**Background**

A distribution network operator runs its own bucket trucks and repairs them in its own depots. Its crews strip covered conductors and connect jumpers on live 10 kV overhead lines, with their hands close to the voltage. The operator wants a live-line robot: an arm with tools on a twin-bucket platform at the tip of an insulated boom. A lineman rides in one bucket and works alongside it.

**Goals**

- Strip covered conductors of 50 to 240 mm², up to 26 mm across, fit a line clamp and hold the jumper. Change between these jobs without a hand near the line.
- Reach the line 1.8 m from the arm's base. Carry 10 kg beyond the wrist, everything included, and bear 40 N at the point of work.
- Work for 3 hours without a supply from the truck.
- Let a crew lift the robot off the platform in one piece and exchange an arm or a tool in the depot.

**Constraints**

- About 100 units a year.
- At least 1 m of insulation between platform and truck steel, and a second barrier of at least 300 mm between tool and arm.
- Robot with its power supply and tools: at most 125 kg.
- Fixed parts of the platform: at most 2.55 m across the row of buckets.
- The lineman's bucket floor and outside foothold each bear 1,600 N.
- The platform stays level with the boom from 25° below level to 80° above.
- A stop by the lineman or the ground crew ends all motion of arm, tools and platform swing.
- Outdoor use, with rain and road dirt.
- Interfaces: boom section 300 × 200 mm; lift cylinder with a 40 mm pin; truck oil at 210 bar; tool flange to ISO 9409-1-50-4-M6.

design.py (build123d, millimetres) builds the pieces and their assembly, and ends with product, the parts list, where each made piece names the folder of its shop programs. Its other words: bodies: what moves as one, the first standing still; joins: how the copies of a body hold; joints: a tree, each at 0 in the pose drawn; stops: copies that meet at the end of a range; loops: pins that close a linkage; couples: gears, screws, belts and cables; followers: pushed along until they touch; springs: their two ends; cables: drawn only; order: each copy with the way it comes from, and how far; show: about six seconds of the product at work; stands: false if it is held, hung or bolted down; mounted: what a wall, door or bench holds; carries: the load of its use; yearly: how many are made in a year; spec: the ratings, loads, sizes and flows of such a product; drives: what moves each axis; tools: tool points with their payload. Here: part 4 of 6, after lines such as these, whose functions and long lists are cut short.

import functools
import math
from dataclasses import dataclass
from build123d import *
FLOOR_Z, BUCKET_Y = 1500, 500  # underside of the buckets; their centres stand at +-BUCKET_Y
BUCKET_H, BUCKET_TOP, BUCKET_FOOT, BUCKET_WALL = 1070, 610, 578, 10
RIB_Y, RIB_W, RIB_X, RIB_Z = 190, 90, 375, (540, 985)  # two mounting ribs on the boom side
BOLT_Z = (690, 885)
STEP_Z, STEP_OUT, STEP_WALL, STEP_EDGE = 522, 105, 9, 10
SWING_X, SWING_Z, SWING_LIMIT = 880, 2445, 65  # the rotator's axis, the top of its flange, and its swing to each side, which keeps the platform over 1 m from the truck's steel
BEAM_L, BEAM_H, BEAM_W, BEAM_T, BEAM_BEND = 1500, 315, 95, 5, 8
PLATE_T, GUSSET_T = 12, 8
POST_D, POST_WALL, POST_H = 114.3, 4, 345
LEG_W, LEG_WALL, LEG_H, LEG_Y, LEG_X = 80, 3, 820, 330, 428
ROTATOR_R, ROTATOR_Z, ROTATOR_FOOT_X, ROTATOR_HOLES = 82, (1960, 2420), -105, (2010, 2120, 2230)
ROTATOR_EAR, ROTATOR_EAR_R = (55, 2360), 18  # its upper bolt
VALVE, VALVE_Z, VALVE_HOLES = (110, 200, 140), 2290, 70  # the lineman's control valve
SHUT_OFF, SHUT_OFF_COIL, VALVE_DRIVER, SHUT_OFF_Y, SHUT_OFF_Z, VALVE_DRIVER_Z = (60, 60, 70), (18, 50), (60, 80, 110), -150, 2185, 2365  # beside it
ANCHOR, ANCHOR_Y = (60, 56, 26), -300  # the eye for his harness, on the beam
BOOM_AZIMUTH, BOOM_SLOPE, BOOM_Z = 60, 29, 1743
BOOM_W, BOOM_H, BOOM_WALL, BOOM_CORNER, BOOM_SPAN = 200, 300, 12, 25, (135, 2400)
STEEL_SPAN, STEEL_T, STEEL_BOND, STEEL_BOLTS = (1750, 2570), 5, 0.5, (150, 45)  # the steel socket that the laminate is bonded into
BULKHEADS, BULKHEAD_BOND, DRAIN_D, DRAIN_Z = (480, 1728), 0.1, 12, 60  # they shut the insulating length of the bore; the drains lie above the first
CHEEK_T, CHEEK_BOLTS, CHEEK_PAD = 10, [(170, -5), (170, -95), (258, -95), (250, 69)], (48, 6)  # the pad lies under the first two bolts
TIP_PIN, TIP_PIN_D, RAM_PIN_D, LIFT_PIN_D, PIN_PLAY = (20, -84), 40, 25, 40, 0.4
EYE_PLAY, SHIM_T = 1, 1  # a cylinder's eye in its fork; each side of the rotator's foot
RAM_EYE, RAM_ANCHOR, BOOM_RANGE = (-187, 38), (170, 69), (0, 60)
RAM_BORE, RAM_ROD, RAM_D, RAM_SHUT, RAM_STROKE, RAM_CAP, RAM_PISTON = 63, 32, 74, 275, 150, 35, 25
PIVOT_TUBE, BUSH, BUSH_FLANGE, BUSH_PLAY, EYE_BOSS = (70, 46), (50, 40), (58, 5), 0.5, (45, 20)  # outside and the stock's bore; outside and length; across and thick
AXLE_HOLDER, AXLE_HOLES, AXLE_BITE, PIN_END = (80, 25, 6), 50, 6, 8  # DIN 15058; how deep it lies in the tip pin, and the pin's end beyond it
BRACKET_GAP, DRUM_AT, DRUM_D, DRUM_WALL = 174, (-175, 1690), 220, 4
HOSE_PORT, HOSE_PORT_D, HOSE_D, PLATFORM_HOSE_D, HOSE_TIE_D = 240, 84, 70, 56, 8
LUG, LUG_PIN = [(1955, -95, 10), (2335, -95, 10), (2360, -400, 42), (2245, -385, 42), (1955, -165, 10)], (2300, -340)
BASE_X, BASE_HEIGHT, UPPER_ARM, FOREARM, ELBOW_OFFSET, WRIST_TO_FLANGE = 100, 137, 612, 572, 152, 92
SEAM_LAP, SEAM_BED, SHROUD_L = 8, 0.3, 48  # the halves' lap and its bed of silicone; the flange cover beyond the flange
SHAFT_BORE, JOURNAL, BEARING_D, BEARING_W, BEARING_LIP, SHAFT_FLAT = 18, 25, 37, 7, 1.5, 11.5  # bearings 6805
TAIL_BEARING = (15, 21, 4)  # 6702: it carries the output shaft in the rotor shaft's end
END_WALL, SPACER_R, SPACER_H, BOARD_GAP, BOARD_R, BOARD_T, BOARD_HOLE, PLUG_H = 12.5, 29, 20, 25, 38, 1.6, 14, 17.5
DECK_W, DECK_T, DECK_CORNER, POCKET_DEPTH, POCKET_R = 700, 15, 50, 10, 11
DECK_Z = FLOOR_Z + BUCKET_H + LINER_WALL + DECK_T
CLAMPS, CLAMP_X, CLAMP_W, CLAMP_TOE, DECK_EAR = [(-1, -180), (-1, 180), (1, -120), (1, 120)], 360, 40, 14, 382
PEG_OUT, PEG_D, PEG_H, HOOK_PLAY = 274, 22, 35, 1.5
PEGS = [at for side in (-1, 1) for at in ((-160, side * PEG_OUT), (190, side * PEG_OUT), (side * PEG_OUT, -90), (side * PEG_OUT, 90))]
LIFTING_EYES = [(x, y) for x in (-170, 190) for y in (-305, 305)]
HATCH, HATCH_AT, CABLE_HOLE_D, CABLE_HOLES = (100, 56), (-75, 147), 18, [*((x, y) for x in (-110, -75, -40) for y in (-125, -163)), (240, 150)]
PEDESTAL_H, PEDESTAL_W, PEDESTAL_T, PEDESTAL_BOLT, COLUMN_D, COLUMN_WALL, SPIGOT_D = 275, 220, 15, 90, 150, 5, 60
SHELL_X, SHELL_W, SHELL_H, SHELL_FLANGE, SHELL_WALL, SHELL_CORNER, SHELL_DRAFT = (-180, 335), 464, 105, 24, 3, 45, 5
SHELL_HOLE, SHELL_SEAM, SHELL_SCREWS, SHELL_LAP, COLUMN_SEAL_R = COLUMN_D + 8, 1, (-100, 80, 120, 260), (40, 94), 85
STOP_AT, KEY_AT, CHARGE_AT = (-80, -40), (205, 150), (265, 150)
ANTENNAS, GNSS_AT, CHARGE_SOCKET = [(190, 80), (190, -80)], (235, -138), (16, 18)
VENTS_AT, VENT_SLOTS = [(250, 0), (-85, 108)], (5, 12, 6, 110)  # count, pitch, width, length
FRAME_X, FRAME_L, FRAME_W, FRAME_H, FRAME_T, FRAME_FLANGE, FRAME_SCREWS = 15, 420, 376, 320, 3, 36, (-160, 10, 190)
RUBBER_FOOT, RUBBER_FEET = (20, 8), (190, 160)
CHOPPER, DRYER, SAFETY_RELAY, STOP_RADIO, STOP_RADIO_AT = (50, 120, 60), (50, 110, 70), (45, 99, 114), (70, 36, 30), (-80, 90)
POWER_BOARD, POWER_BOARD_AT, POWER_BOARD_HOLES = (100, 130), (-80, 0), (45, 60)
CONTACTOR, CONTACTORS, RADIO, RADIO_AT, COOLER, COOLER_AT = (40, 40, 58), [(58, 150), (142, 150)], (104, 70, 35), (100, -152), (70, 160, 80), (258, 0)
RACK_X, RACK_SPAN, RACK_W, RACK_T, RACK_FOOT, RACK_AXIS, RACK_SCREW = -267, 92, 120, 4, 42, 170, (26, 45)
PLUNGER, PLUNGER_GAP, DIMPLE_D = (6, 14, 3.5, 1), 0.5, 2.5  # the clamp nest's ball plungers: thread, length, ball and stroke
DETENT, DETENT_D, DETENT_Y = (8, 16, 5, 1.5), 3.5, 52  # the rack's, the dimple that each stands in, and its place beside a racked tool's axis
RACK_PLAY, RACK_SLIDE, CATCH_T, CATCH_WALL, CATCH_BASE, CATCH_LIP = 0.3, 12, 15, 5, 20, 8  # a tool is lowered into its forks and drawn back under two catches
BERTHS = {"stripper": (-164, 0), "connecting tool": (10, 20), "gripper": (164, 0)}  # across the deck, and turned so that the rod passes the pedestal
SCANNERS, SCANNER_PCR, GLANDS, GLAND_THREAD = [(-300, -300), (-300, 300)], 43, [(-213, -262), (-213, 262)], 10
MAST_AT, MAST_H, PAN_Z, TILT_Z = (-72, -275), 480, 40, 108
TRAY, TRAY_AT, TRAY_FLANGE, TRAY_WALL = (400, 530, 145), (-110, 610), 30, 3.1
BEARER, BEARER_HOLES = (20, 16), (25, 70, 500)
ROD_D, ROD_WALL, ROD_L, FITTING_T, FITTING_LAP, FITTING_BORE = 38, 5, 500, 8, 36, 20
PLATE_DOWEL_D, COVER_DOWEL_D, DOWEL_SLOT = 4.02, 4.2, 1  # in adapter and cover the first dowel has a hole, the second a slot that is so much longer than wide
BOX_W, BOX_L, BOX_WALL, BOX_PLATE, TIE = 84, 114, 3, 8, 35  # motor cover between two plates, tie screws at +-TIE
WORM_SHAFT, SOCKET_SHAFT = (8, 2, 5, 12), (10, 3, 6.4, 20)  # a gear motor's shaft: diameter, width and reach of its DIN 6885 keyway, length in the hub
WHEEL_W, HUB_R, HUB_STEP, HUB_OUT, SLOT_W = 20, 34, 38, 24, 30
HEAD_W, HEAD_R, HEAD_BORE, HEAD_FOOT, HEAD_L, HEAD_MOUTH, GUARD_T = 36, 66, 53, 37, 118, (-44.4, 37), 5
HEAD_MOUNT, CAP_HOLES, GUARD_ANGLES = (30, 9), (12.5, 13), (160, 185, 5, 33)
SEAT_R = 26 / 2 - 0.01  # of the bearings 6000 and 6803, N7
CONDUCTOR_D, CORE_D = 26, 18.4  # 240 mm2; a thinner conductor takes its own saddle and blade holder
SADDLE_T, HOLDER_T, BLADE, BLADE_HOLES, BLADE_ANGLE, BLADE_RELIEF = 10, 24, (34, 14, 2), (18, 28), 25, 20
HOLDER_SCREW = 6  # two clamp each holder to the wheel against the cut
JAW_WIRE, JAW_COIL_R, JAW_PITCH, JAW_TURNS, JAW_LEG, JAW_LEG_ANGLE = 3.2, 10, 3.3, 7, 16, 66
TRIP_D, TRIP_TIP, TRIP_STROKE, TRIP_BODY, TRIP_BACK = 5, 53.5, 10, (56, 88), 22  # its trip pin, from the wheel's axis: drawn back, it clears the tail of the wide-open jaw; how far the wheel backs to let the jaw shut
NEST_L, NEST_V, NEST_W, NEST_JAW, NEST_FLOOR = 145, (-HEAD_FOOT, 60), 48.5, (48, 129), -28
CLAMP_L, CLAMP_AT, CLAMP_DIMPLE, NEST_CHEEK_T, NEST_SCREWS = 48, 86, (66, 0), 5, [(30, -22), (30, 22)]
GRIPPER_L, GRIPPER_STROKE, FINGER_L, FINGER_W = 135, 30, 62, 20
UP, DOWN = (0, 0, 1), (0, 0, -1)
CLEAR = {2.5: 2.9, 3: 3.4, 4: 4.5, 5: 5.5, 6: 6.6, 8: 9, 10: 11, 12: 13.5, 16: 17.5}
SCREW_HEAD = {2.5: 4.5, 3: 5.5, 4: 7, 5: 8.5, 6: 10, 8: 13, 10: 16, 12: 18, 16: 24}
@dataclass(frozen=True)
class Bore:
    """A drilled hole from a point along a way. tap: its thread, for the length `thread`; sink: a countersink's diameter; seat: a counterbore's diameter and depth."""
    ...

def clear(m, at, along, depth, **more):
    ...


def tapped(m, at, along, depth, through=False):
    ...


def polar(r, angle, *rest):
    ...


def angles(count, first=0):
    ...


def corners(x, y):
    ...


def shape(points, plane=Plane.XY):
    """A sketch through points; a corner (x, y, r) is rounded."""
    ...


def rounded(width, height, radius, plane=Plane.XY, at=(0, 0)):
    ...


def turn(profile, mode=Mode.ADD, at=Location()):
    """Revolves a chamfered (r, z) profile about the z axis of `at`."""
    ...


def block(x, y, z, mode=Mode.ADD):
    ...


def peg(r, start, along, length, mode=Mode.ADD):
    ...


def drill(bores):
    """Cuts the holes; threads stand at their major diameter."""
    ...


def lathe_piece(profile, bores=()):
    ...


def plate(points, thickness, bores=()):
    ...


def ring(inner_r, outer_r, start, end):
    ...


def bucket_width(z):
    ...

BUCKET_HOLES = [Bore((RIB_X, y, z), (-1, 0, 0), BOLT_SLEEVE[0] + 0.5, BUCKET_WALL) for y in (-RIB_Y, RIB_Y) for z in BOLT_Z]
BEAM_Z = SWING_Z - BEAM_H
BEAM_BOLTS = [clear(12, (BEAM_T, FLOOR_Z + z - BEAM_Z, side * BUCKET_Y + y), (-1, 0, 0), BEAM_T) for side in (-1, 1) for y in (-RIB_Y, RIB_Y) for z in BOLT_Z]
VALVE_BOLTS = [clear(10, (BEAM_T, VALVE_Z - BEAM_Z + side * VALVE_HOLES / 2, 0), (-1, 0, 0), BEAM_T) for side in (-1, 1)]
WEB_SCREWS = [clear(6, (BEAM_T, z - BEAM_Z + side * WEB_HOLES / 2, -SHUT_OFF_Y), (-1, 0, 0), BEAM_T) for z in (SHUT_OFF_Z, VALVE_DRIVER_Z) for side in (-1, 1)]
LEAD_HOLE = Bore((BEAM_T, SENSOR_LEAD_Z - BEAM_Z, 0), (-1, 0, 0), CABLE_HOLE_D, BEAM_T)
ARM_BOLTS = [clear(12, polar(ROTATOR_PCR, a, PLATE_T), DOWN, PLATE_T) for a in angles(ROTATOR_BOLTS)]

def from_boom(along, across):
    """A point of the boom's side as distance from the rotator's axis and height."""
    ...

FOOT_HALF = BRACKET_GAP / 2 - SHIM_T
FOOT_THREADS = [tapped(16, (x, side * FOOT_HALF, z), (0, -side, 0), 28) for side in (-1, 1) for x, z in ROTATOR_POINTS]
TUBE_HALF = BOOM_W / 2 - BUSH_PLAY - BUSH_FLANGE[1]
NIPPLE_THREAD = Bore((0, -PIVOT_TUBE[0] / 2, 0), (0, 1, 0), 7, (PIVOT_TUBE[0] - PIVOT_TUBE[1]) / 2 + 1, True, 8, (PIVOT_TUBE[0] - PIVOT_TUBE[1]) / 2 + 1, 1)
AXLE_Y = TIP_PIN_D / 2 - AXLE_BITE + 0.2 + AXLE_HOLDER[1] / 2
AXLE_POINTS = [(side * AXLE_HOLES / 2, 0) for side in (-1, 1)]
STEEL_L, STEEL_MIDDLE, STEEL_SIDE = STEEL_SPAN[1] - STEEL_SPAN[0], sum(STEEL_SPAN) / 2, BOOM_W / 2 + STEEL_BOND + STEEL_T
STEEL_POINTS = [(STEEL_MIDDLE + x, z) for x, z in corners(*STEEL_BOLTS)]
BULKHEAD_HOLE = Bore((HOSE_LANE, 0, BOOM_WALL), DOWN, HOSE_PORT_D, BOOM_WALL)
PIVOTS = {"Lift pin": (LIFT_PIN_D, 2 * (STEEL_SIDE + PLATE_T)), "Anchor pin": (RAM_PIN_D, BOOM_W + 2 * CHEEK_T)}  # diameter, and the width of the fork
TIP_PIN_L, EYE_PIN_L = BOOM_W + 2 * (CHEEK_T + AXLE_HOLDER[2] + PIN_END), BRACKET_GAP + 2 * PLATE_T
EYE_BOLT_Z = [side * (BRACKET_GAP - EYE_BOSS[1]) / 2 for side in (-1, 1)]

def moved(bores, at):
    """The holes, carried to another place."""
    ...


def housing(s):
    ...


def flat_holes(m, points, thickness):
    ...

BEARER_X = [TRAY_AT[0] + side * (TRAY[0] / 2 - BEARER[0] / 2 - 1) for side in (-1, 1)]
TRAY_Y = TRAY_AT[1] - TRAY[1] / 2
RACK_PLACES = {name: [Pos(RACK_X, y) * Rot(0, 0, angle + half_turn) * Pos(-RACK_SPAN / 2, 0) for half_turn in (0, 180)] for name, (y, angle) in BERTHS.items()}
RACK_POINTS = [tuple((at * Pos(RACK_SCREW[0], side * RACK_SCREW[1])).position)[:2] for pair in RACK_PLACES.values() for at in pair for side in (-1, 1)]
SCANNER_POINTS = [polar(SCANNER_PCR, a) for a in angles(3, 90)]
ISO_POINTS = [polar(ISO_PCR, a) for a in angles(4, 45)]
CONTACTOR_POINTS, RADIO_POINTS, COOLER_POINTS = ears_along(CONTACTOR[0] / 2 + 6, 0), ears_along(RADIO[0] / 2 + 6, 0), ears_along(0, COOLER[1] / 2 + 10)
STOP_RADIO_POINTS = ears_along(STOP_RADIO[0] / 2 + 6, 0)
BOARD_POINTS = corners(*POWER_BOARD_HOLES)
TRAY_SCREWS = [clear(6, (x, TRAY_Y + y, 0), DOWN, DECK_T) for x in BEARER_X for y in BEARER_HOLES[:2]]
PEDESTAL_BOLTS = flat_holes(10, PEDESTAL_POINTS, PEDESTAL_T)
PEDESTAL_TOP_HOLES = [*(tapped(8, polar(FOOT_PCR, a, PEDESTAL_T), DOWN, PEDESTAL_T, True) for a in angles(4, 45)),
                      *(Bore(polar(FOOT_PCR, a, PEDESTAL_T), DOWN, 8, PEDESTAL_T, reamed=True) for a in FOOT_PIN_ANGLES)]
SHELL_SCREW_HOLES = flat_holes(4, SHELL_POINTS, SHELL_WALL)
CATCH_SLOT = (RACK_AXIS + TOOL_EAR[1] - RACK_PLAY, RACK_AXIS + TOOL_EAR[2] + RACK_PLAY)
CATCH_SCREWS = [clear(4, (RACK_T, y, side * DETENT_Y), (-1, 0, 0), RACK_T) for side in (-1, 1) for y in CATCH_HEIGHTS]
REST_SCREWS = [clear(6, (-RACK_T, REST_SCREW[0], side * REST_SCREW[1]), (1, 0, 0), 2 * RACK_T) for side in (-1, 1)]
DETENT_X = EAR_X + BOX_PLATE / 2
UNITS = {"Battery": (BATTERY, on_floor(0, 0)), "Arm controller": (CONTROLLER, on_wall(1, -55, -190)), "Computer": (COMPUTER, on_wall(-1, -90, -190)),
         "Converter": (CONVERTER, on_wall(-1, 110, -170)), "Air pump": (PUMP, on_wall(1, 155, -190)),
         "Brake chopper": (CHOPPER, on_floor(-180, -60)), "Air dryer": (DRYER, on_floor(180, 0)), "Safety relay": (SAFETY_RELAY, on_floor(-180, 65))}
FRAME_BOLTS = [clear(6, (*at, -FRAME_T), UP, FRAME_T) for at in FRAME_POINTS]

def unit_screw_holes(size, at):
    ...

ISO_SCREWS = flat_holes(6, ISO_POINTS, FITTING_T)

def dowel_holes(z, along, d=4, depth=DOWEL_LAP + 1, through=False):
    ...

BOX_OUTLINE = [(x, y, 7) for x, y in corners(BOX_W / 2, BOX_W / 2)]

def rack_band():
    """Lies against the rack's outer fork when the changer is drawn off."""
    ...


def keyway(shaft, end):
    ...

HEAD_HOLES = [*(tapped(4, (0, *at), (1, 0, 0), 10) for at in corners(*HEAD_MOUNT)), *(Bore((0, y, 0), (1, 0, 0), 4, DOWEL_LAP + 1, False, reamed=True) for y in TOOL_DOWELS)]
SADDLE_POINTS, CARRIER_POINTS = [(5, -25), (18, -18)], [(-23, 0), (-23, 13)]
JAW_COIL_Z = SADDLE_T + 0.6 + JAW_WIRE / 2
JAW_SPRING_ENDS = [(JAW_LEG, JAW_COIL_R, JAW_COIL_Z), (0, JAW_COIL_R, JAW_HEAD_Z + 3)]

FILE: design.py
def make_jaw_spring():
    """Drawn with the jaw shut, wound up by 53 degrees; its lower leg presses on the jaw's dowel"""
    coil = Rot(0, 0, 90) * Edge.make_helix(JAW_PITCH, JAW_TURNS * JAW_PITCH, JAW_COIL_R, (0, 0, JAW_COIL_Z))
    top = JAW_COIL_Z + JAW_TURNS * JAW_PITCH - 0.5
    with BuildPart() as spring:
        with BuildSketch(Plane(coil @ 0, z_dir=coil % 0)) as wire:
            Circle(JAW_WIRE / 2)
        sweep(wire.sketch, coil, is_frenet=True)
        peg(0.48 * JAW_WIRE, (-0.3, JAW_COIL_R, JAW_COIL_Z), (1, 0, 0), JAW_LEG + 0.3)
        peg(0.48 * JAW_WIRE, (0, JAW_COIL_R, top), UP, JAW_SPRING_ENDS[1][2] - top)
    return spring.part


TRIP_ANGLE, TRIP_Z, TRIP_FOOT = sum(GUARD_ANGLES[2:]) / 2, HUB_OUT + SADDLE_T / 2 - HEAD_W / 2 - GUARD_T, 3
TRIP_HOLES = flat_holes(4, [polar((HEAD_R + HEAD_BORE) / 2, a - TRIP_ANGLE) for a in GUARD_ANGLES[2:]], TRIP_FOOT)


def make_trip_solenoid():
    """Stands on a guard, under two of its screws"""
    with BuildPart() as solenoid:
        block(TRIP_BODY, (-7, 7), (0, 2 * TRIP_Z + 1))
        extrude(shape([(TRIP_BODY[0], 10), (53, 11), (53, 20, 3), (HEAD_R, 20, 3), (HEAD_R, -20, 3), (53, -20, 3), (53, -11), (TRIP_BODY[0], -10)]), TRIP_FOOT)
        peg(TRIP_D / 2 + 0.05, (TRIP_BODY[0], 0, TRIP_Z), (1, 0, 0), TRIP_BODY[1] - TRIP_BODY[0], Mode.SUBTRACT)
        drill(TRIP_HOLES)
    return solenoid.part


def make_trip_pin():
    """Drawn back by its spring; current, or a push on its button, sends it into the way of the jaw's tail"""
    end = TRIP_BODY[1] + TRIP_STROKE
    with BuildPart() as pin:
        turn([(0, TRIP_TIP), (TRIP_D / 2, TRIP_TIP, 0.3), (TRIP_D / 2, end), (5, end), (5, end + 2, 0.5), (0, end + 2)], at=Pos(0, 0, TRIP_Z) * Rot(0, 90, 0))
    return pin.part


BLADE_PLACE = Plane((0, -CORE_D / 2 - 0.3, SADDLE_T + 1), x_dir=polar(1, 180 + BLADE_RELIEF, 0), z_dir=polar(1, 270 + BLADE_RELIEF, 0)).location
BLADE_SCREWS = flat_holes(4, [(x, 5 - BLADE[1]) for x in BLADE_HOLES], BLADE[2])
CARRIER_THREADS = moved([tapped(4, (*hole.at[:2], 0), DOWN, 7) for hole in BLADE_SCREWS], BLADE_PLACE)


def make_blade_holder():
    """Slides in its slots, so that the blade's edge just clears the conductor's core. Its inner face guides the conductor opposite the jaw."""
    guide = -CONDUCTOR_D / 2 - 0.2
    nose, heel = (tuple((BLADE_PLACE * Pos(x, 0)).position)[:2] for x in (12, BLADE[0] + 2))
    with BuildPart() as carrier:
        with BuildSketch():
            add(shape([(*nose, 0.5), (guide, -7, 8), (guide, 8, 20), (-SLOT_W / 2 - 2, 20, 3), (-30, 20, 3), (*heel, 1)]))
            with Locations(*CARRIER_POINTS):
                SlotOverall(CLEAR[HOLDER_SCREW] + 3, CLEAR[HOLDER_SCREW], rotation=90, mode=Mode.SUBTRACT)
        extrude(amount=HOLDER_T)
        drill(CARRIER_THREADS)
    return carrier.part


BLADE_EDGES = [[(0, 3), (0, -BLADE[1] - 3)], [(BLADE[0] + 3, 0), (-3, 0)]]


def blade_outline():
    with BuildSketch() as outline:
        add(shape([(0, 0), (BLADE[0], 0), (BLADE[0], -BLADE[1], 2), (0, -BLADE[1])]))
        with Locations(*(hole.at[:2] for hole in BLADE_SCREWS)):
            Circle(CLEAR[4] / 2, mode=Mode.SUBTRACT)
    return outline.sketch


def make_blade():
    """Its end peels along the core and its side parts the ribbon, which comes off as a helix while the arm feeds the tool."""
    with BuildPart() as blade:
        extrude(blade_outline(), BLADE[2])
        for start, end in BLADE_EDGES:
            along = (Vector(end) - Vector(start)).normalized()
            split(bisect_by=Plane(start, z_dir=Vector(UP) - Vector(-along.Y, along.X) * math.tan(math.radians(BLADE_ANGLE))), keep=Keep.BOTTOM)
    return blade.part


# ==== Connecting tool and gripper

NEST_OUTLINE = [(0, NEST_V[0]), (NEST_L, NEST_V[0], 25), (NEST_L, NEST_V[1] + 25, 5), (NEST_L - 9, NEST_V[1] + 25, 3), (NEST_JAW[1], 40), (NEST_JAW[1], NEST_FLOOR, 9), (NEST_JAW[0], NEST_FLOOR, 9),
                (NEST_JAW[0], 36), (NEST_JAW[0] - 18, NEST_V[1], 5), (0, NEST_V[1], 5)]


NEST_THREADS = [tapped(5, (*at, side * NEST_W / 2), (0, 0, -side), 9) for side in (1, -1) for at in NEST_SCREWS]
NEST_CHEEK_HOLES = [*flat_holes(5, NEST_SCREWS, NEST_CHEEK_T), tapped(PLUNGER[0], (*CLAMP_DIMPLE, NEST_CHEEK_T), DOWN, NEST_CHEEK_T, True)]


def make_nest_cheek():
    """Two of these guide the clamp; their plungers hold its bolt in the socket until the clamp hangs on the line."""
    back, nose = NEST_SCREWS[0][0] - 8, CLAMP_DIMPLE[0] + 6.5
    return plate([(back, -30, 4), (back + 22, -30, 8), (nose, -12, 4), (nose, 12, 4), (back + 22, 30, 8), (back, 30, 4)], NEST_CHEEK_T, NEST_CHEEK_HOLES)


def make_clamp_nest():
    with BuildPart() as nest:
        extrude(shape(NEST_OUTLINE), NEST_W / 2, both=True)
        turn([(0, 0), (SEAT_R + 0.5, 0), (SEAT_R, 0.5), (SEAT_R, 5), (SEAT_R - 0.5, 5), (SEAT_R - 0.5, NEST_JAW[0] + 2), (0, NEST_JAW[0] + 2)], Mode.SUBTRACT, Rot(0, 90, 0))
        drill(HEAD_HOLES + NEST_THREADS)
    return nest.part


SOCKET_AF, SOCKET_SPAN = 13.2, (32, 46)
SOCKET_BORE, SOCKET_HUB = SOCKET_SHAFT[0] / 2, SOCKET_SHAFT[3] + 4
SOCKET_PROFILE = [(SOCKET_BORE, 0.2, 0.4), (8.504, 0.2, 0.4), (8.504, 5), (9.7, 5), (9.7, 9), (11, 10), (11, SOCKET_SPAN[1], 0.8), (SOCKET_AF / 2, SOCKET_SPAN[1]), (SOCKET_AF / 2, SOCKET_HUB),
                  (SOCKET_BORE, SOCKET_HUB)]


def hexagon(across_flats, start, end, mode=Mode.ADD):
    with BuildSketch(Plane.XY.offset(start)) as section:
        RegularPolygon(across_flats / 2, 6, major_radius=False)
    extrude(section.sketch, end - start, mode=mode)


def make_drive_socket():
    with BuildPart() as socket:
        turn(SOCKET_PROFILE)
        keyway(SOCKET_SHAFT, SOCKET_HUB + 1)
        hexagon(SOCKET_AF, *SOCKET_SPAN, Mode.SUBTRACT)
    return socket.part


def make_line_clamp():
    """An insulation-piercing clamp with a groove for the main line and a sprung eye for the jumper, as the nest takes it."""
    half = CLAMP_L / 2
    with BuildPart() as clamp:
        extrude(rounded(CLAMP_L, -2 * NEST_FLOOR, 6, at=(CLAMP_AT, 0)), half, both=True)
        for y, r in ((22, 12), (-16, 8)):
            peg(r, (CLAMP_AT, y, -half), UP, CLAMP_L, Mode.SUBTRACT)
        peg(4.05, (CLAMP_AT - half, 0, 0), (1, 0, 0), CLAMP_L, Mode.SUBTRACT)
        drill([Bore((*CLAMP_DIMPLE, side * half), (0, 0, -side), DIMPLE_D, 1, False) for side in (1, -1)])
    return clamp.part


def make_clamp_bolt():
    with BuildPart() as bolt:
        hexagon(13, SOCKET_SPAN[0] + 3, 61.9)
        peg(4, (0, 0, 61.9), UP, 48)
    return bolt.part


FINGER_POINTS = [(21, 0), (31, 0)]
GRIPPER_THREADS = [*(tapped(6, (*at, 0), UP, 10) for at in corners(TIE, TIE)), *(tapped(4, (x + 6, 0, GRIPPER_L), DOWN, 10) for x, _ in FINGER_POINTS)]
JAW_X = 6 - GRIPPER_STROKE
JAW_THREADS = [tapped(4, (JAW_X - x + 12, 0, GRIPPER_L), DOWN, 10) for x, _ in FINGER_POINTS]

def make_gripper():
    with BuildPart() as gripper:
        extrude(shape(BOX_OUTLINE), GRIPPER_L)
        for at in ISO_POINTS:  # room for the adapter's screw heads
            peg(5.5, (*at, 0), UP, 6, Mode.SUBTRACT)
        block((-BOX_W / 2, 17), (-10.1, 10.1), (GRIPPER_L - 16.1, GRIPPER_L), Mode.SUBTRACT)
        drill([*GRIPPER_THREADS, *moved(dowel_holes(0, UP, PLATE_DOWEL_D), Rot(0, 0, 90))])
    return gripper.part


def make_gripper_band():
    with BuildPart() as band:
        rack_band()
        extrude(rounded(BOX_W + 0.2, BOX_W + 0.2, 7), BOX_L, mode=Mode.SUBTRACT)
    return band.part


def make_gripper_jaw():
    with BuildPart() as jaw:
        block((JAW_X - 24, JAW_X + 12), (-10, 10), (GRIPPER_L - 16, GRIPPER_L))
        drill(JAW_THREADS)
    return jaw.part


FINGER_HOLES = [clear(4, (x, 8, FINGER_W / 2), (0, -1, 0), 8) for x, _ in FINGER_POINTS]


def make_finger():
    """Its V takes the jumper: x away from the grip, y outward."""
    return plate([(0, 0.3), (12, 0.3), (13, 0), (36, 0), (36, 8, 1), (14, 8, 3.1), (14, FINGER_L, 6), (0, FINGER_L, 1), (0, FINGER_L - 8), (6, FINGER_L - 18, 3.1), (0, FINGER_L - 28)], FINGER_W, FINGER_HOLES)


# ==== Standard parts

def screw(m, length, head, key):
    with BuildPart() as part:
        turn([(0, -length), (m / 2, -length, 0.12 * m), (m / 2, 0), *head])
        top = head[-1][1]
        hexagon(key, top - 0.5 * m, top, Mode.SUBTRACT)
    return part.part


def cap_screw(m, length):
    return screw(m, length, [(SCREW_HEAD[m] / 2, 0), (SCREW_HEAD[m] / 2, m, 0.1 * m), (0, m)], 0.8 * m)


def button_screw(m, length):
    return screw(m, length, [(0.95 * m, 0), (0.95 * m, 0.1 * m), (0.8 * m, 0.35 * m), (0.4 * m, 0.55 * m), (0, 0.55 * m)], 0.6 * m)


def countersunk_screw(m, length):
    with BuildPart() as part:
        turn([(0, -length), (m / 2, -length, 0.12 * m), (m / 2, -0.62 * m), (1.12 * m, 0), (0, 0)])
        hexagon(0.6 * m, -0.4 * m, 0, Mode.SUBTRACT)
    return part.part


SPANNER = {3: (5.5, 2, 2.4), 6: (10, 4, 5.2), 8: (13, 5.3, 6.8), 10: (16, 6.4, 8.4), 12: (18, 7.5, 10.8), 16: (24, 10, 14.8)}  # across flats, head, nut


def hex_bolt(m, length):
    with BuildPart() as part:
        turn([(0, -length), (m / 2, -length, 0.6), (m / 2, 0), (0, 0)])
        hexagon(SPANNER[m][0], 0, SPANNER[m][1])
    return part.part


def nut(m, thin=False):
    """A thin nut, or a lock nut with its nylon insert."""
    with BuildPart() as part:
        hexagon(SPANNER[m][0], 0, m / 2 if thin else SPANNER[m][2])
        if not thin:
            peg(0.65 * m, (0, 0, 0), UP, 1.2 * m)
        peg(m / 2, (0, 0, 0), UP, 2 * m, Mode.SUBTRACT)
    return part.part


def make_nylon_nut():
    with BuildPart() as part:
        hexagon(SPANNER[3][0], 0, SPANNER[3][2])
        peg(1.5, (0, 0, 0), UP, 3, Mode.SUBTRACT)
    return part.part


WASHERS = {"Tray washer": (6.4, 18, 1.6), "Holder washer": (6.4, 12, 1.6), "Backing washer": (13, 37, 3), "Conical washer": (13, 29, 3), "Knob washer": (10.5, 20, 0.5), "Shim washer": (17, 24, SHIM_T)}  # bore, outside, thickness pressed flat


def washer(name):
    bore, outside, thickness = WASHERS[name]
    return ring(bore / 2, outside / 2, 0, thickness)


def make_rubber_foot():
    d, height = RUBBER_FOOT
    return lathe_piece([(0, -height), (0.42 * d, -height), (d / 2, 0), (0, 0)])


def dowel(d, length):
    return lathe_piece([(0, 0), (d / 2, 0, 0.1 * d), (d / 2, length, 0.1 * d), (0, length)])


BEARINGS = {"6805": (JOURNAL, BEARING_D, BEARING_W), "6702": TAIL_BEARING, "6000": (10, 26, 8), "6803": (17, 26, 5)}


def bearing_ring(size, outer):
    """The row of balls is a ridge on the inner ring"""
    bore, outside, width = BEARINGS[size]
    land, ridge = (bore / 2 + part * (outside - bore) + 0.2 * outer for part in (0.1, 0.16))
    low, high = 0.3 * width - 0.05 * outer, 0.7 * width + 0.05 * outer
    race = [(land, 0), (land, low), (ridge, low), (ridge, high), (land, high), (land, width)]
    return lathe_piece([*race, (outside / 2, width, 0.3), (outside / 2, 0, 0.3)] if outer else [*race, (bore / 2, width), (bore / 2, 0)])


# ==== Where each copy goes, on which body, and in what order

PLACES, BODIES, JOINS, JOINTS, LOOPS, COUPLES, DRIVES = {}, {"boom": []}, [], [], [], [], []
FASTENERS, STATIONS, TOOL_BOXES, SPRINGS, FOLLOWERS, STOPS = {}, {}, [], [], [], []
HERE = Location()
STANDARDS = {"Cap screw": "ISO4762", "Button screw": "ISO7380", "Countersunk screw": "ISO10642", "Hex bolt": "ISO4017"}


def point(frame, at=(0, 0, 0)):
    return [round(v, 4) for v in (frame * Pos(at)).position]


def way(frame, along=UP):
    return [round(b - a, 6) for a, b in zip(frame.position, (frame * Pos(along)).position)]


def facing(at, z_dir, x_dir=None):
    return Plane(at, x_dir=x_dir, z_dir=z_dir).location


def aimed(frame, x_way):
    """The frame turned about its z until x points this way."""
    return facing(frame.position, way(frame), x_way)


def copies(piece, solid):
    return [at * solid for at in PLACES[piece]]


class Bench:
    """Sets copies down in one frame and on one body, and keeps the steps that put them there."""

    def __init__(self, frame, body, steps=None):
        self.frame, self.body, self.steps = frame, body, [] if steps is None else steps

    def on(self, at=HERE, body=None):
        return Bench(self.frame * at, body or self.body, self.steps)

    def aside(self, at=HERE, body=None):
        return Bench(self.frame * at, body or self.body)

    def place(self, piece, at=HERE, body=None):
        PLACES.setdefault(piece, []).append(self.frame * at)
        copy = f"{piece}-{len(PLACES[piece])}"
        BODIES.setdefault(body or self.body, []).append(copy)
        return copy

    def step(self, names, come=UP, travel=60, path=None, **more):
        move = {"path": [way(self.frame, leg) for leg in path]} if path else {"from": way(self.frame, come), "travel": travel}
        self.steps.append({"put": names, **move, **more} if self.steps else {"put": names})

    def put(self, piece, at=HERE, come=UP, travel=60, path=None, **joins):
        """One copy in a step of its own; joins: press=copy, weld=[copies] and so on."""
        copy = self.place(piece, at)
        self.step([copy], come, travel, path)
        for kind, others in joins.items():
            JOINS.extend([copy, other, kind] for other in ([others] if isinstance(others, str) else others))
        return copy

    def several(self, piece, places, come=UP, travel=60, path=None):
        names = [self.place(piece, at) for at in places]
        self.step(names, come, travel, path)
        return names

    def take(self, name, bench, come=UP, travel=60, path=None, **more):
        """Puts in what was built aside."""
        self.steps.append({"group": name, "steps": bench.steps})
        self.step(["@" + name], come, travel, path, **more)

    def screws(self, kind, m, length, holes, sunk=0, travel=0):
        """A screw in each hole; those that point the same way go in together."""
        piece, ways = f"{kind} M{m}x{length}", {}
        FASTENERS[piece] = f"{STANDARDS.get(kind, 'nylon (PA6) button head screw')} M{m}x{length}"
        for hole in holes:
            head = Vector(hole.at) + Vector(hole.along) * (hole.seat[1] if hole.seat else sunk)
            ways.setdefault(tuple(round(-v, 6) for v in hole.along), []).append(facing(head, -Vector(hole.along)))
        return [name for out, places in ways.items() for name in self.several(piece, places, out, travel or length + 8)]

    def flange_screws(self):
        """The four screws of a rod fitting, brought in from beside its tube."""
        for hole in ISO_SCREWS:
            self.put("Cap screw M6x16", Pos(hole.at), path=[(0, 0, 20 + SHROUD_L), (1.2 * hole.at[0], 1.2 * hole.at[1], 0)])

    def nuts(self, m, points, come, path=None):
        FASTENERS[f"Nut M{m}"] = f"ISO7040 M{m}"
        return self.several(f"Nut M{m}", [facing(at, come) for at in points], come, 30, path)

    def pin(self, d, length, at, come, into):
        FASTENERS[f"Pin {d}x{length}"] = f"ISO2338 {d}x{length}"
        return self.put(f"Pin {d}x{length}", facing(at, come), come, length + 10, press=into)

    def plunger(self, at, toward):
        """Screwed in from behind until its ball stands in the dimple of the face at `at`."""
        return self.put("Ball plunger", facing(Vector(at) - Vector(toward) * PLUNGER_GAP, toward), tuple(-Vector(toward)), 20)

    def panel(self, piece, nut_piece, wall, path=None):
        self.put(piece)
        self.put(nut_piece, Pos(0, 0, -wall) * FLIPPED, DOWN, path=path)

    def unit(self, parts, come=UP, travel=60):
        """The parts of one bought unit, each (piece, place, body), in one step."""
        names = [self.place(*part) for part in parts]
        self.step(names, come, travel)
        return names

    def bearing(self, size, at, shaft, housing, come, travel):
        """shaft and housing: (copy, body) that the inner and the outer ring are pressed into."""
        rings = self.unit([(f"Bearing {size} inner ring", at, shaft[1]), (f"Bearing {size} outer ring", at, housing[1])], come, travel)
        JOINS.extend([ring_copy, seat, "press"] for ring_copy, (seat, _) in zip(rings, (shaft, housing)) if seat)
        return rings

    def joint(self, name, moves, at=(0, 0, 0), axis=UP, kind="hinge", **more):
        JOINTS.append({"name": name, "type": kind, "on": self.body, "moves": moves, "at": point(self.frame, at), "axis": way(self.frame, axis), **more})

    def run(self, *points):
        """Points of a cable's way, each (place, direction)."""
        return [[self.body, point(self.frame, at), way(self.frame, tuple(Vector(along).normalized()))] for at, along in points]

    def legs(self, d, *bends):
        """A cable's way along straight legs, bent to three diameters or a little more."""
        bends = [Vector(at) for at in bends]
        ways = [(b - a).normalized() for a, b in zip(bends, bends[1:])]
        points = [(bends[0], ways[0])]
        for at, before, after in zip(bends[1:], ways, ways[1:]):
            tangent = 3 * d * math.tan(math.radians(max(before.get_angle(after), 20)) / 2)
            points += [(at - before * tangent, before), (at + after * tangent, after)]
        points.append((bends[-1], ways[-1]))
        return self.run(*(p for p, following in zip(points, points[1:]) if (following[0] - p[0]).dot(p[1]) > 1), points[-1])


def drive(joint, by, rated, peak, speed, brake=False):
    DRIVES.append({"joint": joint, "by": list(by), "rated": rated, "peak": peak, "speed": speed, "brake": brake})


X, Y, MINUS_X, MINUS_Y = (1, 0, 0), (0, 1, 0), (-1, 0, 0), (0, -1, 0)
UPRIGHT = Rot(90, 0, 0)  # stands a flat piece in the xz plane, its thickness toward -y
FLIPPED = Rot(180, 0, 0)
TIP_FRAME = Pos(SWING_X, 0, 0) * Rot(0, 0, -BOOM_AZIMUTH)
BOOM_FRAME = TIP_FRAME * Pos(0, 0, BOOM_Z) * Rot(0, BOOM_SLOPE, 0) * UPRIGHT
site = Bench(HERE, "boom")


def fit_bracket(boom):
    """The weldment that carries the rotator; its bushes are pressed in before it goes between the cheeks."""
    bracket, half = site.aside(TIP_FRAME * UPRIGHT, "bracket"), BRACKET_GAP / 2
    pivot = bracket.on(Pos(from_boom(*TIP_PIN)))
    drum = bracket.put("Hose drum", Pos(*DRUM_AT, -half))
    near = bracket.put("Bracket side", Pos(0, 0, half), UP, weld=drum)
    far = bracket.put("Bracket side", Pos(0, 0, -half - PLATE_T), DOWN, weld=drum)
    tube = pivot.put("Pivot tube", travel=BOOM_W + 20, weld=[near, far])
    for side, z in ((near, half - EYE_BOSS[1]), (far, -half)):
        bracket.put("Eye boss", Pos(*from_boom(*RAM_EYE), z), MINUS_X, 100, weld=side)
    bracket.put("Hose rail", weld=near)
    for out in (UP, DOWN):
        pivot.put("Pivot bush", facing(Vector(out) * TUBE_HALF, out), out, press=tube)
    pivot.put("Grease nipple", facing(NIPPLE_THREAD.at, MINUS_Y), MINUS_Y, 20)
    boom.take("levelling bracket", bracket, MINUS_X, 500)


def fit_boom():
    boom, side = site.on(BOOM_FRAME), BOOM_W / 2
    tube = boom.put("Boom")
    boom.put("Hose grommet", facing((HOSE_PORT, BOOM_H / 2, 0), Y), Y, press=tube)
    for x, out, name in zip(BULKHEADS, (MINUS_X, X), ("upper bulkhead", "lower bulkhead")):
        wall = boom.aside(facing((x + BOOM_WALL * (out == MINUS_X), 0, 0), out, Y))
        bulkhead = wall.put("Boom bulkhead")
        wall.put("Hose grommet", Pos(BULKHEAD_HOLE.at), press=bulkhead)
        boom.take(name, wall, out, 720)
        JOINS.append([bulkhead, tube, "glue"])
    for sign, z in ((1, side), (-1, -side - CHEEK_T)):
        out, face = (0, 0, sign), side + CHEEK_T
        boom.put("Boom cheek", Pos(0, 0, z), out, glue=tube)
        boom.put("Cheek pad", Pos(0, 0, sign * face - CHEEK_PAD[1] * (sign < 0)), out)
        boom.screws("Hex bolt", 12, 50, [clear(12, (*at, sign * (face + CHEEK_PAD[1] * (k < 2))), (0, 0, -sign), 0) for k, at in enumerate(CHEEK_BOLTS)])
        inward, inside = (0, 0, -sign), [(0, 0, -30 * sign), (-400, 0, 0)]
        boom.several("Backing washer", [facing((*at, sign * (side - BOOM_WALL)), inward) for at in CHEEK_BOLTS], path=inside)
        boom.nuts(12, [(*at, sign * (side - BOOM_WALL - WASHERS["Backing washer"][2])) for at in CHEEK_BOLTS], inward, inside)

    steel = boom.aside()
    halves = [steel.put("Boom socket half", Pos(STEEL_MIDDLE, 0, 0))]
    halves.append(steel.put("Boom socket half", Pos(STEEL_MIDDLE, 0, 0) * Rot(0, 180, 0), DOWN, weld=halves[0]))
    for half, z, out in zip(halves, (STEEL_SIDE, -STEEL_SIDE - PLATE_T), (UP, DOWN)):
        steel.put("Boom lug", Pos(0, 0, z), out, weld=half)
    boom.take("boom socket", steel, X, STEEL_L)
    JOINS.extend([half, tube, "glue"] for half in halves)
    boom.screws("Hex bolt", 12, 40, [clear(12, (x, BOOM_H / 2 + STEEL_T, z), MINUS_Y, 0) for x, z in STEEL_POINTS])
    under, inside = BOOM_H / 2 - BOOM_WALL, [(0, -30, 0), (700, 0, 0)]
    boom.several("Backing washer", [facing((x, under, z), MINUS_Y) for x, z in STEEL_POINTS], path=inside)
    boom.nuts(12, [(x, under - WASHERS["Backing washer"][2], z) for x, z in STEEL_POINTS], MINUS_Y, inside)

    def pivot(pin, at, keeper_piece):
        length = PIVOTS[pin][1]
        end = boom.on(Pos(*at, length / 2))
        end.put(pin, FLIPPED, DOWN, length + 20)
        end.put(keeper_piece)
        end.screws("Hex bolt", 12, 30, flat_holes(12, [(0, 0)], GUSSET_T))

    boom.put("Lift cylinder", Pos(LUG_PIN) * Rot(0, 0, -8), MINUS_Y, 200)
    pivot("Lift pin", LUG_PIN, "Pin keeper")

    reach = Vector(RAM_EYE) - Vector(RAM_ANCHOR)
    ram = boom.unit([("Levelling barrel", facing(RAM_ANCHOR, UP, reach), "levelling barrel"), ("Levelling rod", facing(RAM_EYE, UP, -reach), "levelling rod")], MINUS_X, 250)
    pivot("Anchor pin", RAM_ANCHOR, "Small pin keeper")
    fit_bracket(boom)
    boom.put("Tip pin", Pos(*TIP_PIN, -TIP_PIN_L / 2), UP, TIP_PIN_L + 20)
    for turned in (HERE, Rot(0, 180, 0)):
        holder = boom.on(Pos(TIP_PIN[0], TIP_PIN[1] + AXLE_Y) * turned * Pos(0, 0, side + CHEEK_T))
        holder.put("Axle holder", come=Y, travel=20)
        holder.screws("Hex bolt", 10, 16, flat_holes(10, AXLE_POINTS, AXLE_HOLDER[2]))
    eye = site.on(TIP_FRAME * UPRIGHT * Pos(from_boom(*RAM_EYE)), "bracket")
    eye.put("Eye pin", Pos(0, 0, -EYE_PIN_L / 2), UP, EYE_PIN_L + 20)
    eye.screws("Cap screw", 8, 60, [clear(8, (0, EYE_BOSS[0] / 2, z), MINUS_Y, 0) for z in EYE_BOLT_Z])
    eye.nuts(8, [(0, -EYE_BOSS[0] / 2, z) for z in EYE_BOLT_Z], MINUS_Y)

    boom.joint("levelling", "bracket", (*TIP_PIN, 0), range=[slope - BOOM_SLOPE for slope in BOOM_RANGE])
    boom.joint("levelling barrel", "levelling barrel", (*RAM_ANCHOR, 0))
    boom.on(body="levelling barrel").joint("levelling stroke", "levelling rod", (*RAM_ANCHOR, 0), tuple(reach.normalized()), "slide",
                                           range=[round(RAM_SHUT + out - reach.length, 2) for out in (0, RAM_STROKE)])
    LOOPS.append({"between": ["levelling rod", "bracket"], "at": point(eye.frame), "axis": way(eye.frame)})
    drive("levelling", ram, 4000, 4200, 3, True)

    tip = site.on(TIP_FRAME, "bracket")
    rotator = tip.unit([("Rotator housing", HERE, None), ("Rotator flange", Rot(0, 0, BOOM_AZIMUTH), "platform")], UP, 600)
    tip.several("Rotator shim", [Pos(ROTATOR_FOOT_X, y) * UPRIGHT for y in (BRACKET_GAP / 2, -FOOT_HALF)], MINUS_X, 120)
    tip.several("Shim washer", [Pos(ROTATOR_EAR[0], y, ROTATOR_EAR[1]) * UPRIGHT for y in (BRACKET_GAP / 2, -FOOT_HALF)], X, 100)
    tip.screws("Hex bolt", 16, 35, [clear(16, tuple(Vector(hole.at) - Vector(hole.along) * (PLATE_T + SHIM_T)), hole.along, 0) for hole in FOOT_THREADS])
    tip.joint("platform swing", "platform", (0, 0, SWING_Z), range=[-SWING_LIMIT - BOOM_AZIMUTH, SWING_LIMIT - BOOM_AZIMUTH])
    drive("platform swing", rotator, 1200, 1800, 10, True)
    return halves


def fit_platform():
    platform, weldment = site.on(body="platform"), site.aside(body="platform")
    beam_frame = Pos(RIB_X, 0, BEAM_Z) * UPRIGHT
    beam, top = weldment.on(beam_frame), weldment.on(Pos(SWING_X, 0, SWING_Z))
    channel = beam.put("Cross beam")
    for z in (BEAM_L / 2, -BEAM_L / 2 - 3):
        beam.put("Beam end", Pos(0, 0, z), (0, 0, math.copysign(1, z)), weld=channel)
    arm = top.put("Swing plate", weld=channel)
    post = top.put("Post", Pos(0, 0, PLATE_T), weld=arm)
    top.put("Post cap", Pos(0, 0, PLATE_T + POST_H), weld=post)
    for y in (POST_D / 2 + GUSSET_T, -POST_D / 2):
        top.put("Swing rib", Pos(0, y, PLATE_T) * UPRIGHT, UP, 400, weld=[arm, post])
        beam.put("Beam gusset", Pos(0, 0, -y), X, 700, weld=[channel, arm])
    for y in (LEG_Y - LEG_W / 2, LEG_Y + LEG_W / 2):
        beam.put("Beam stiffener", Pos(0, 0, -y - GUSSET_T / 2), X, 150, weld=channel)
    beam.put("Harness eye", Pos(BEAM_W / 2 + 5, BEAM_H, -ANCHOR_Y), Y, weld=channel)
    leg = weldment.put("Stowing leg", Pos(LEG_X, LEG_Y, BEAM_Z - LEG_H), DOWN, weld=channel)
    weldment.put("Leg foot", Pos(LEG_X, LEG_Y, BEAM_Z - LEG_H - GUSSET_T), DOWN, weld=leg)
    weldment.put("Control valve", Pos(RIB_X, 0, VALVE_Z), MINUS_X)
    beam.screws("Hex bolt", 10, 20, VALVE_BOLTS, travel=700)
    weldment.put("Shut-off valve", Pos(RIB_X, SHUT_OFF_Y, SHUT_OFF_Z), MINUS_X)
    weldment.put("Valve driver", Pos(RIB_X, SHUT_OFF_Y, VALVE_DRIVER_Z), MINUS_X)
    beam.screws("Cap screw", 6, 16, WEB_SCREWS)
    beam.put("Grommet", facing(LEAD_HOLE.at, X), X, press=channel)
    platform.take("platform support", weldment, UP, 1300)
    platform.on(Pos(SWING_X, 0, SWING_Z)).screws("Cap screw", 12, 35, ARM_BOLTS)

    for side, name in ((-1, "lineman's bucket"), (1, "robot's bucket")):
        at = Pos(0, side * BUCKET_Y, FLOOR_Z)
        bench = platform.aside(at)
        bucket = bench.put("Bucket")
        for y in (-RIB_Y, RIB_Y):  # taped in place until the bolts hold them
            bench.put("Rib strip", facing((RIB_X - BUCKET_WALL, y, sum(BOLT_Z) / 2), MINUS_X, Y), path=[(-150, 0, 0), (0, 0, 500)])
        bench.several("Bolt sleeve", [facing((RIB_X - BUCKET_WALL, *hole.at[1:]), X) for hole in BUCKET_HOLES], X, 20)
        if side < 0:
            lean = (BUCKET_TOP - BUCKET_FOOT) / 2 / BUCKET_H
            bench.put("Step", facing((0, -bucket_width(STEP_Z) / 2, STEP_Z), (0, -1, -lean), X), MINUS_Y, weld=bucket)
        platform.take(name, bench, MINUS_X, 300)
    platform.on(beam_frame).several("Conical washer", [facing(hole.at, X) for hole in BEAM_BOLTS], X, 30)
    platform.on(beam_frame).screws("Hex bolt", 12, 30, BEAM_BOLTS, -WASHERS["Conical washer"][2])
    for side, bucket in ((-1, "Bucket-1"), (1, "Bucket-2")):
        platform.put("Liner", Pos(0, side * BUCKET_Y, FLOOR_Z), UP, 1100, rests=bucket)
    return platform


def fit_camera(deck):
    mast = deck.aside(Pos(MAST_AT))
    tube = mast.put("Camera mast", Pos(0, 0, FITTING_T))
    head = Pos(0, 0, MAST_H + 2 * FITTING_T)
    mast.put("Rod fitting", HERE, DOWN, glue=tube)
    mast.put("Rod fitting", head * FLIPPED, UP, glue=tube)
    tilt = head * Pos(0, 0, TILT_Z)
    parts = mast.unit([("Camera base", head, "platform"), ("Camera yoke", head, "camera yoke"), ("Camera", tilt, "camera")])
    mast.on(head * FLIPPED).flange_screws()
    deck.take("camera mast", mast)
    deck.on(Pos(MAST_AT)).flange_screws()
    mast.on(head).joint("camera pan", "camera yoke", (0, 0, PAN_Z), range=[-170, 170])
    mast.on(tilt, "camera yoke").joint("camera tilt", "camera", axis=Y, range=[-20, 70])
    drive("camera pan", parts[:2], 1, 2, 60)
    drive("camera tilt", parts[1:], 1, 2, 60)


def fit_shell(deck):
    """Each half is fitted out on the bench, pushed up to the pedestal and lowered."""
    for side, piece, buttons, sockets, vent in ((1, "Rear shell", [("Key switch", KEY_AT)], [("Satellite aerial", GNSS_AT), ("Charging socket", CHARGE_AT), *(("Radio aerial", at) for at in ANTENNAS)], VENTS_AT[0]),
                                                (-1, "Front shell", [("Stop button", STOP_AT)], [], VENTS_AT[1])):
        shell = deck.aside()
        skin, top = shell.put(piece), shell.on(Pos(0, 0, SHELL_H))
        top.put("Vent hood", Pos(vent), glue=skin)
        for name, at in buttons:
            top.put(name, Pos(at))
            top.put("Button nut", Pos(*at, -SHELL_WALL), DOWN)
        for name, at in sockets:
            top.on(Pos(at)).panel(name, "Panel nut", SHELL_WALL)
        top.put("Column seal", Pos(BASE_X, 0) * Rot(0, 0, 90 - 90 * side), (-side, 0, 0), 100, press=skin)
        for y in (-1, 1) * (side < 0):
            top.put("Shell lap", Pos(BASE_X, y * (COLUMN_SEAL_R + 0.5 + SHELL_LAP[1] / 2)), glue=skin)
        deck.take(piece.lower(), shell, path=[(0, 0, 110), (300 * side, 0, 0)])
    deck.screws("Button screw", 4, 12, SHELL_SCREW_HOLES)


def fit_berth(deck, name):
    """Gives the forks that a tool lies in, and the plungers that keep it there."""
    outer, inner = (deck.aside(at * UPRIGHT) for at in RACK_PLACES[name])
    supports = [outer.put("Rack fork"), inner.put("Rack fork")]
    if name != "gripper":
        outer.put("Rack rest", come=MINUS_X)
        outer.screws("Cap screw", 6, 16, REST_SCREWS)
        outer.nuts(6, [(RACK_T, *hole.at[1:]) for hole in REST_SCREWS], X)
    plungers = []
    for z in (-DETENT_Y, DETENT_Y):
        catch = inner.on(Pos(0, 0, z + CATCH_T / 2) * Rot(0, 180, 0))
        catch.put("Rack catch", come=X)
        plungers.append(catch.put("Rack plunger", facing((DETENT_X, CATCH_SLOT[0], CATCH_T / 2), Y), MINUS_Y, 30))
    inner.screws("Cap screw", 4, 10, CATCH_SCREWS)
    for side, fork in (("outer", outer), ("inner", inner)):
        if len(fork.steps) > 1:
            deck.take(f"{name} {side} fork", fork)
        else:
            deck.step(fork.steps[0]["put"])
    return supports, plungers


def fit_deck(platform):
    deck = platform.aside(Pos(0, BUCKET_Y, DECK_Z))
    plate_copy = deck.put("Deck")
    for at in CABLE_HOLES:
        deck.put("Grommet", Pos(at), press=plate_copy)
    deck.put("Hatch edging", Pos(HATCH_AT), press=plate_copy)
    for at in PEGS:
        under = deck.on(Pos(*at, -DECK_T) * FLIPPED)
        under.put("Deck peg")
        under.screws("Cap screw", 6, 45, flat_holes(6, [(0, 0)], PEG_H))

    frame = deck.aside(Pos(0, 0, -DECK_T))
    cradle = frame.put("Equipment frame")
    for x, y in corners(*RUBBER_FEET):
        frame.put("Rubber foot", Pos(FRAME_X + x, y, -FRAME_H), DOWN, glue=cradle)
    for piece, (size, at) in UNITS.items():
        frame.put(piece, at, MINUS_X if at.position.X < 0 else X, 450)
        frame.screws("Cap screw", 5, 10, unit_screw_holes(size, at))
    deck.take("equipment frame", frame, DOWN)
    deck.on(Pos(0, 0, -DECK_T)).screws("Cap screw", 6, 16, FRAME_BOLTS)

    pedestal = deck.aside(Pos(BASE_X, 0))
    foot = pedestal.put("Pedestal foot")
    column = pedestal.put("Pedestal column", Pos(0, 0, PEDESTAL_T), weld=foot)
    for a in angles(4):
        pedestal.put("Pedestal gusset", Rot(0, 0, a) * Pos(0, GUSSET_T / 2, PEDESTAL_T) * UPRIGHT, polar(1, a, 0), weld=[foot, column])
    top = pedestal.put("Pedestal top", Pos(0, 0, PEDESTAL_H - PEDESTAL_T), weld=column)
    pedestal.put("Pedestal spigot", HERE, DOWN, press=foot)
    for hole in PEDESTAL_TOP_HOLES[4:]:
        pedestal.pin(8, 20, (*hole.at[:2], PEDESTAL_H - 11), UP, top)
    deck.take("pedestal", pedestal)
    deck.on(Pos(BASE_X, 0)).screws("Cap screw", 10, 30, PEDESTAL_BOLTS)

    power = deck.on(Pos(POWER_BOARD_AT))
    power.several("Spacer M3x20", [Pos(at) for at in BOARD_POINTS])
    power.put("Power board", Pos(0, 0, SPACER_H))
    power.screws("Button screw", 3, 8, flat_holes(3, BOARD_POINTS, SPACER_H + BOARD_T))
    for piece, at, points in (*(("Contactor", at, CONTACTOR_POINTS) for at in CONTACTORS), ("Radio", RADIO_AT, RADIO_POINTS), ("Cooler", COOLER_AT, COOLER_POINTS),
                              ("Stop receiver", STOP_RADIO_AT, STOP_RADIO_POINTS)):
        deck.put(piece, Pos(at))
        deck.on(Pos(at)).screws("Cap screw", 4, 10, flat_holes(4, points, 4))
    fit_shell(deck)

    berths = {name: fit_berth(deck, name) for name in BERTHS}
    deck.screws("Cap screw", 6, 16, flat_holes(6, RACK_POINTS, RACK_T))
    for at in SCANNERS:
        deck.unit([("Laser scanner", Pos(at), None), ("Scanner dome", Pos(at), None)])
        deck.on(Pos(at)).screws("Cap screw", 4, 12, flat_holes(4, SCANNER_POINTS, 5))
    deck.several("Cable gland", [Pos(at) for at in GLANDS])
    deck.several("Lifting eye", [Pos(at) for at in LIFTING_EYES])
    fit_camera(deck)

    tray = deck.aside(Pos(0, 0, -DECK_T))
    tray.put("Tray", Pos(TRAY_AT) * FLIPPED)
    tray.several("Tray bearer", [Pos(x, TRAY_Y, -TRAY_WALL) for x in BEARER_X], DOWN, 170)
    outer_points = [(x, TRAY_Y + BEARER_HOLES[2]) for x in BEARER_X]
    tray.several("Tray washer", [Pos(at) for at in outer_points])
    tray.screws("Button screw", 6, 16, flat_holes(6, outer_points, WASHERS["Tray washer"][2]))
    deck.take("tray", tray, DOWN, 100)
    deck.screws("Cap screw", 6, 30, TRAY_SCREWS)

    platform.take("robot body", deck, UP, 450)
    on_rim = platform.on(Pos(0, BUCKET_Y, DECK_Z))
    for side, y in CLAMPS:
        on_rim.put("Rim hook", Pos(side * CLAMP_X, y) * Rot(0, 0, 90 - 90 * side) * Pos(0, CLAMP_W / 2) * UPRIGHT, (side, 0, 0))
        on_rim.put("Knob washer", Pos(side * CLAMP_X, y))
        on_rim.put("Star knob", Pos(side * CLAMP_X, y, WASHERS["Knob washer"][2]))
    return on_rim, berths
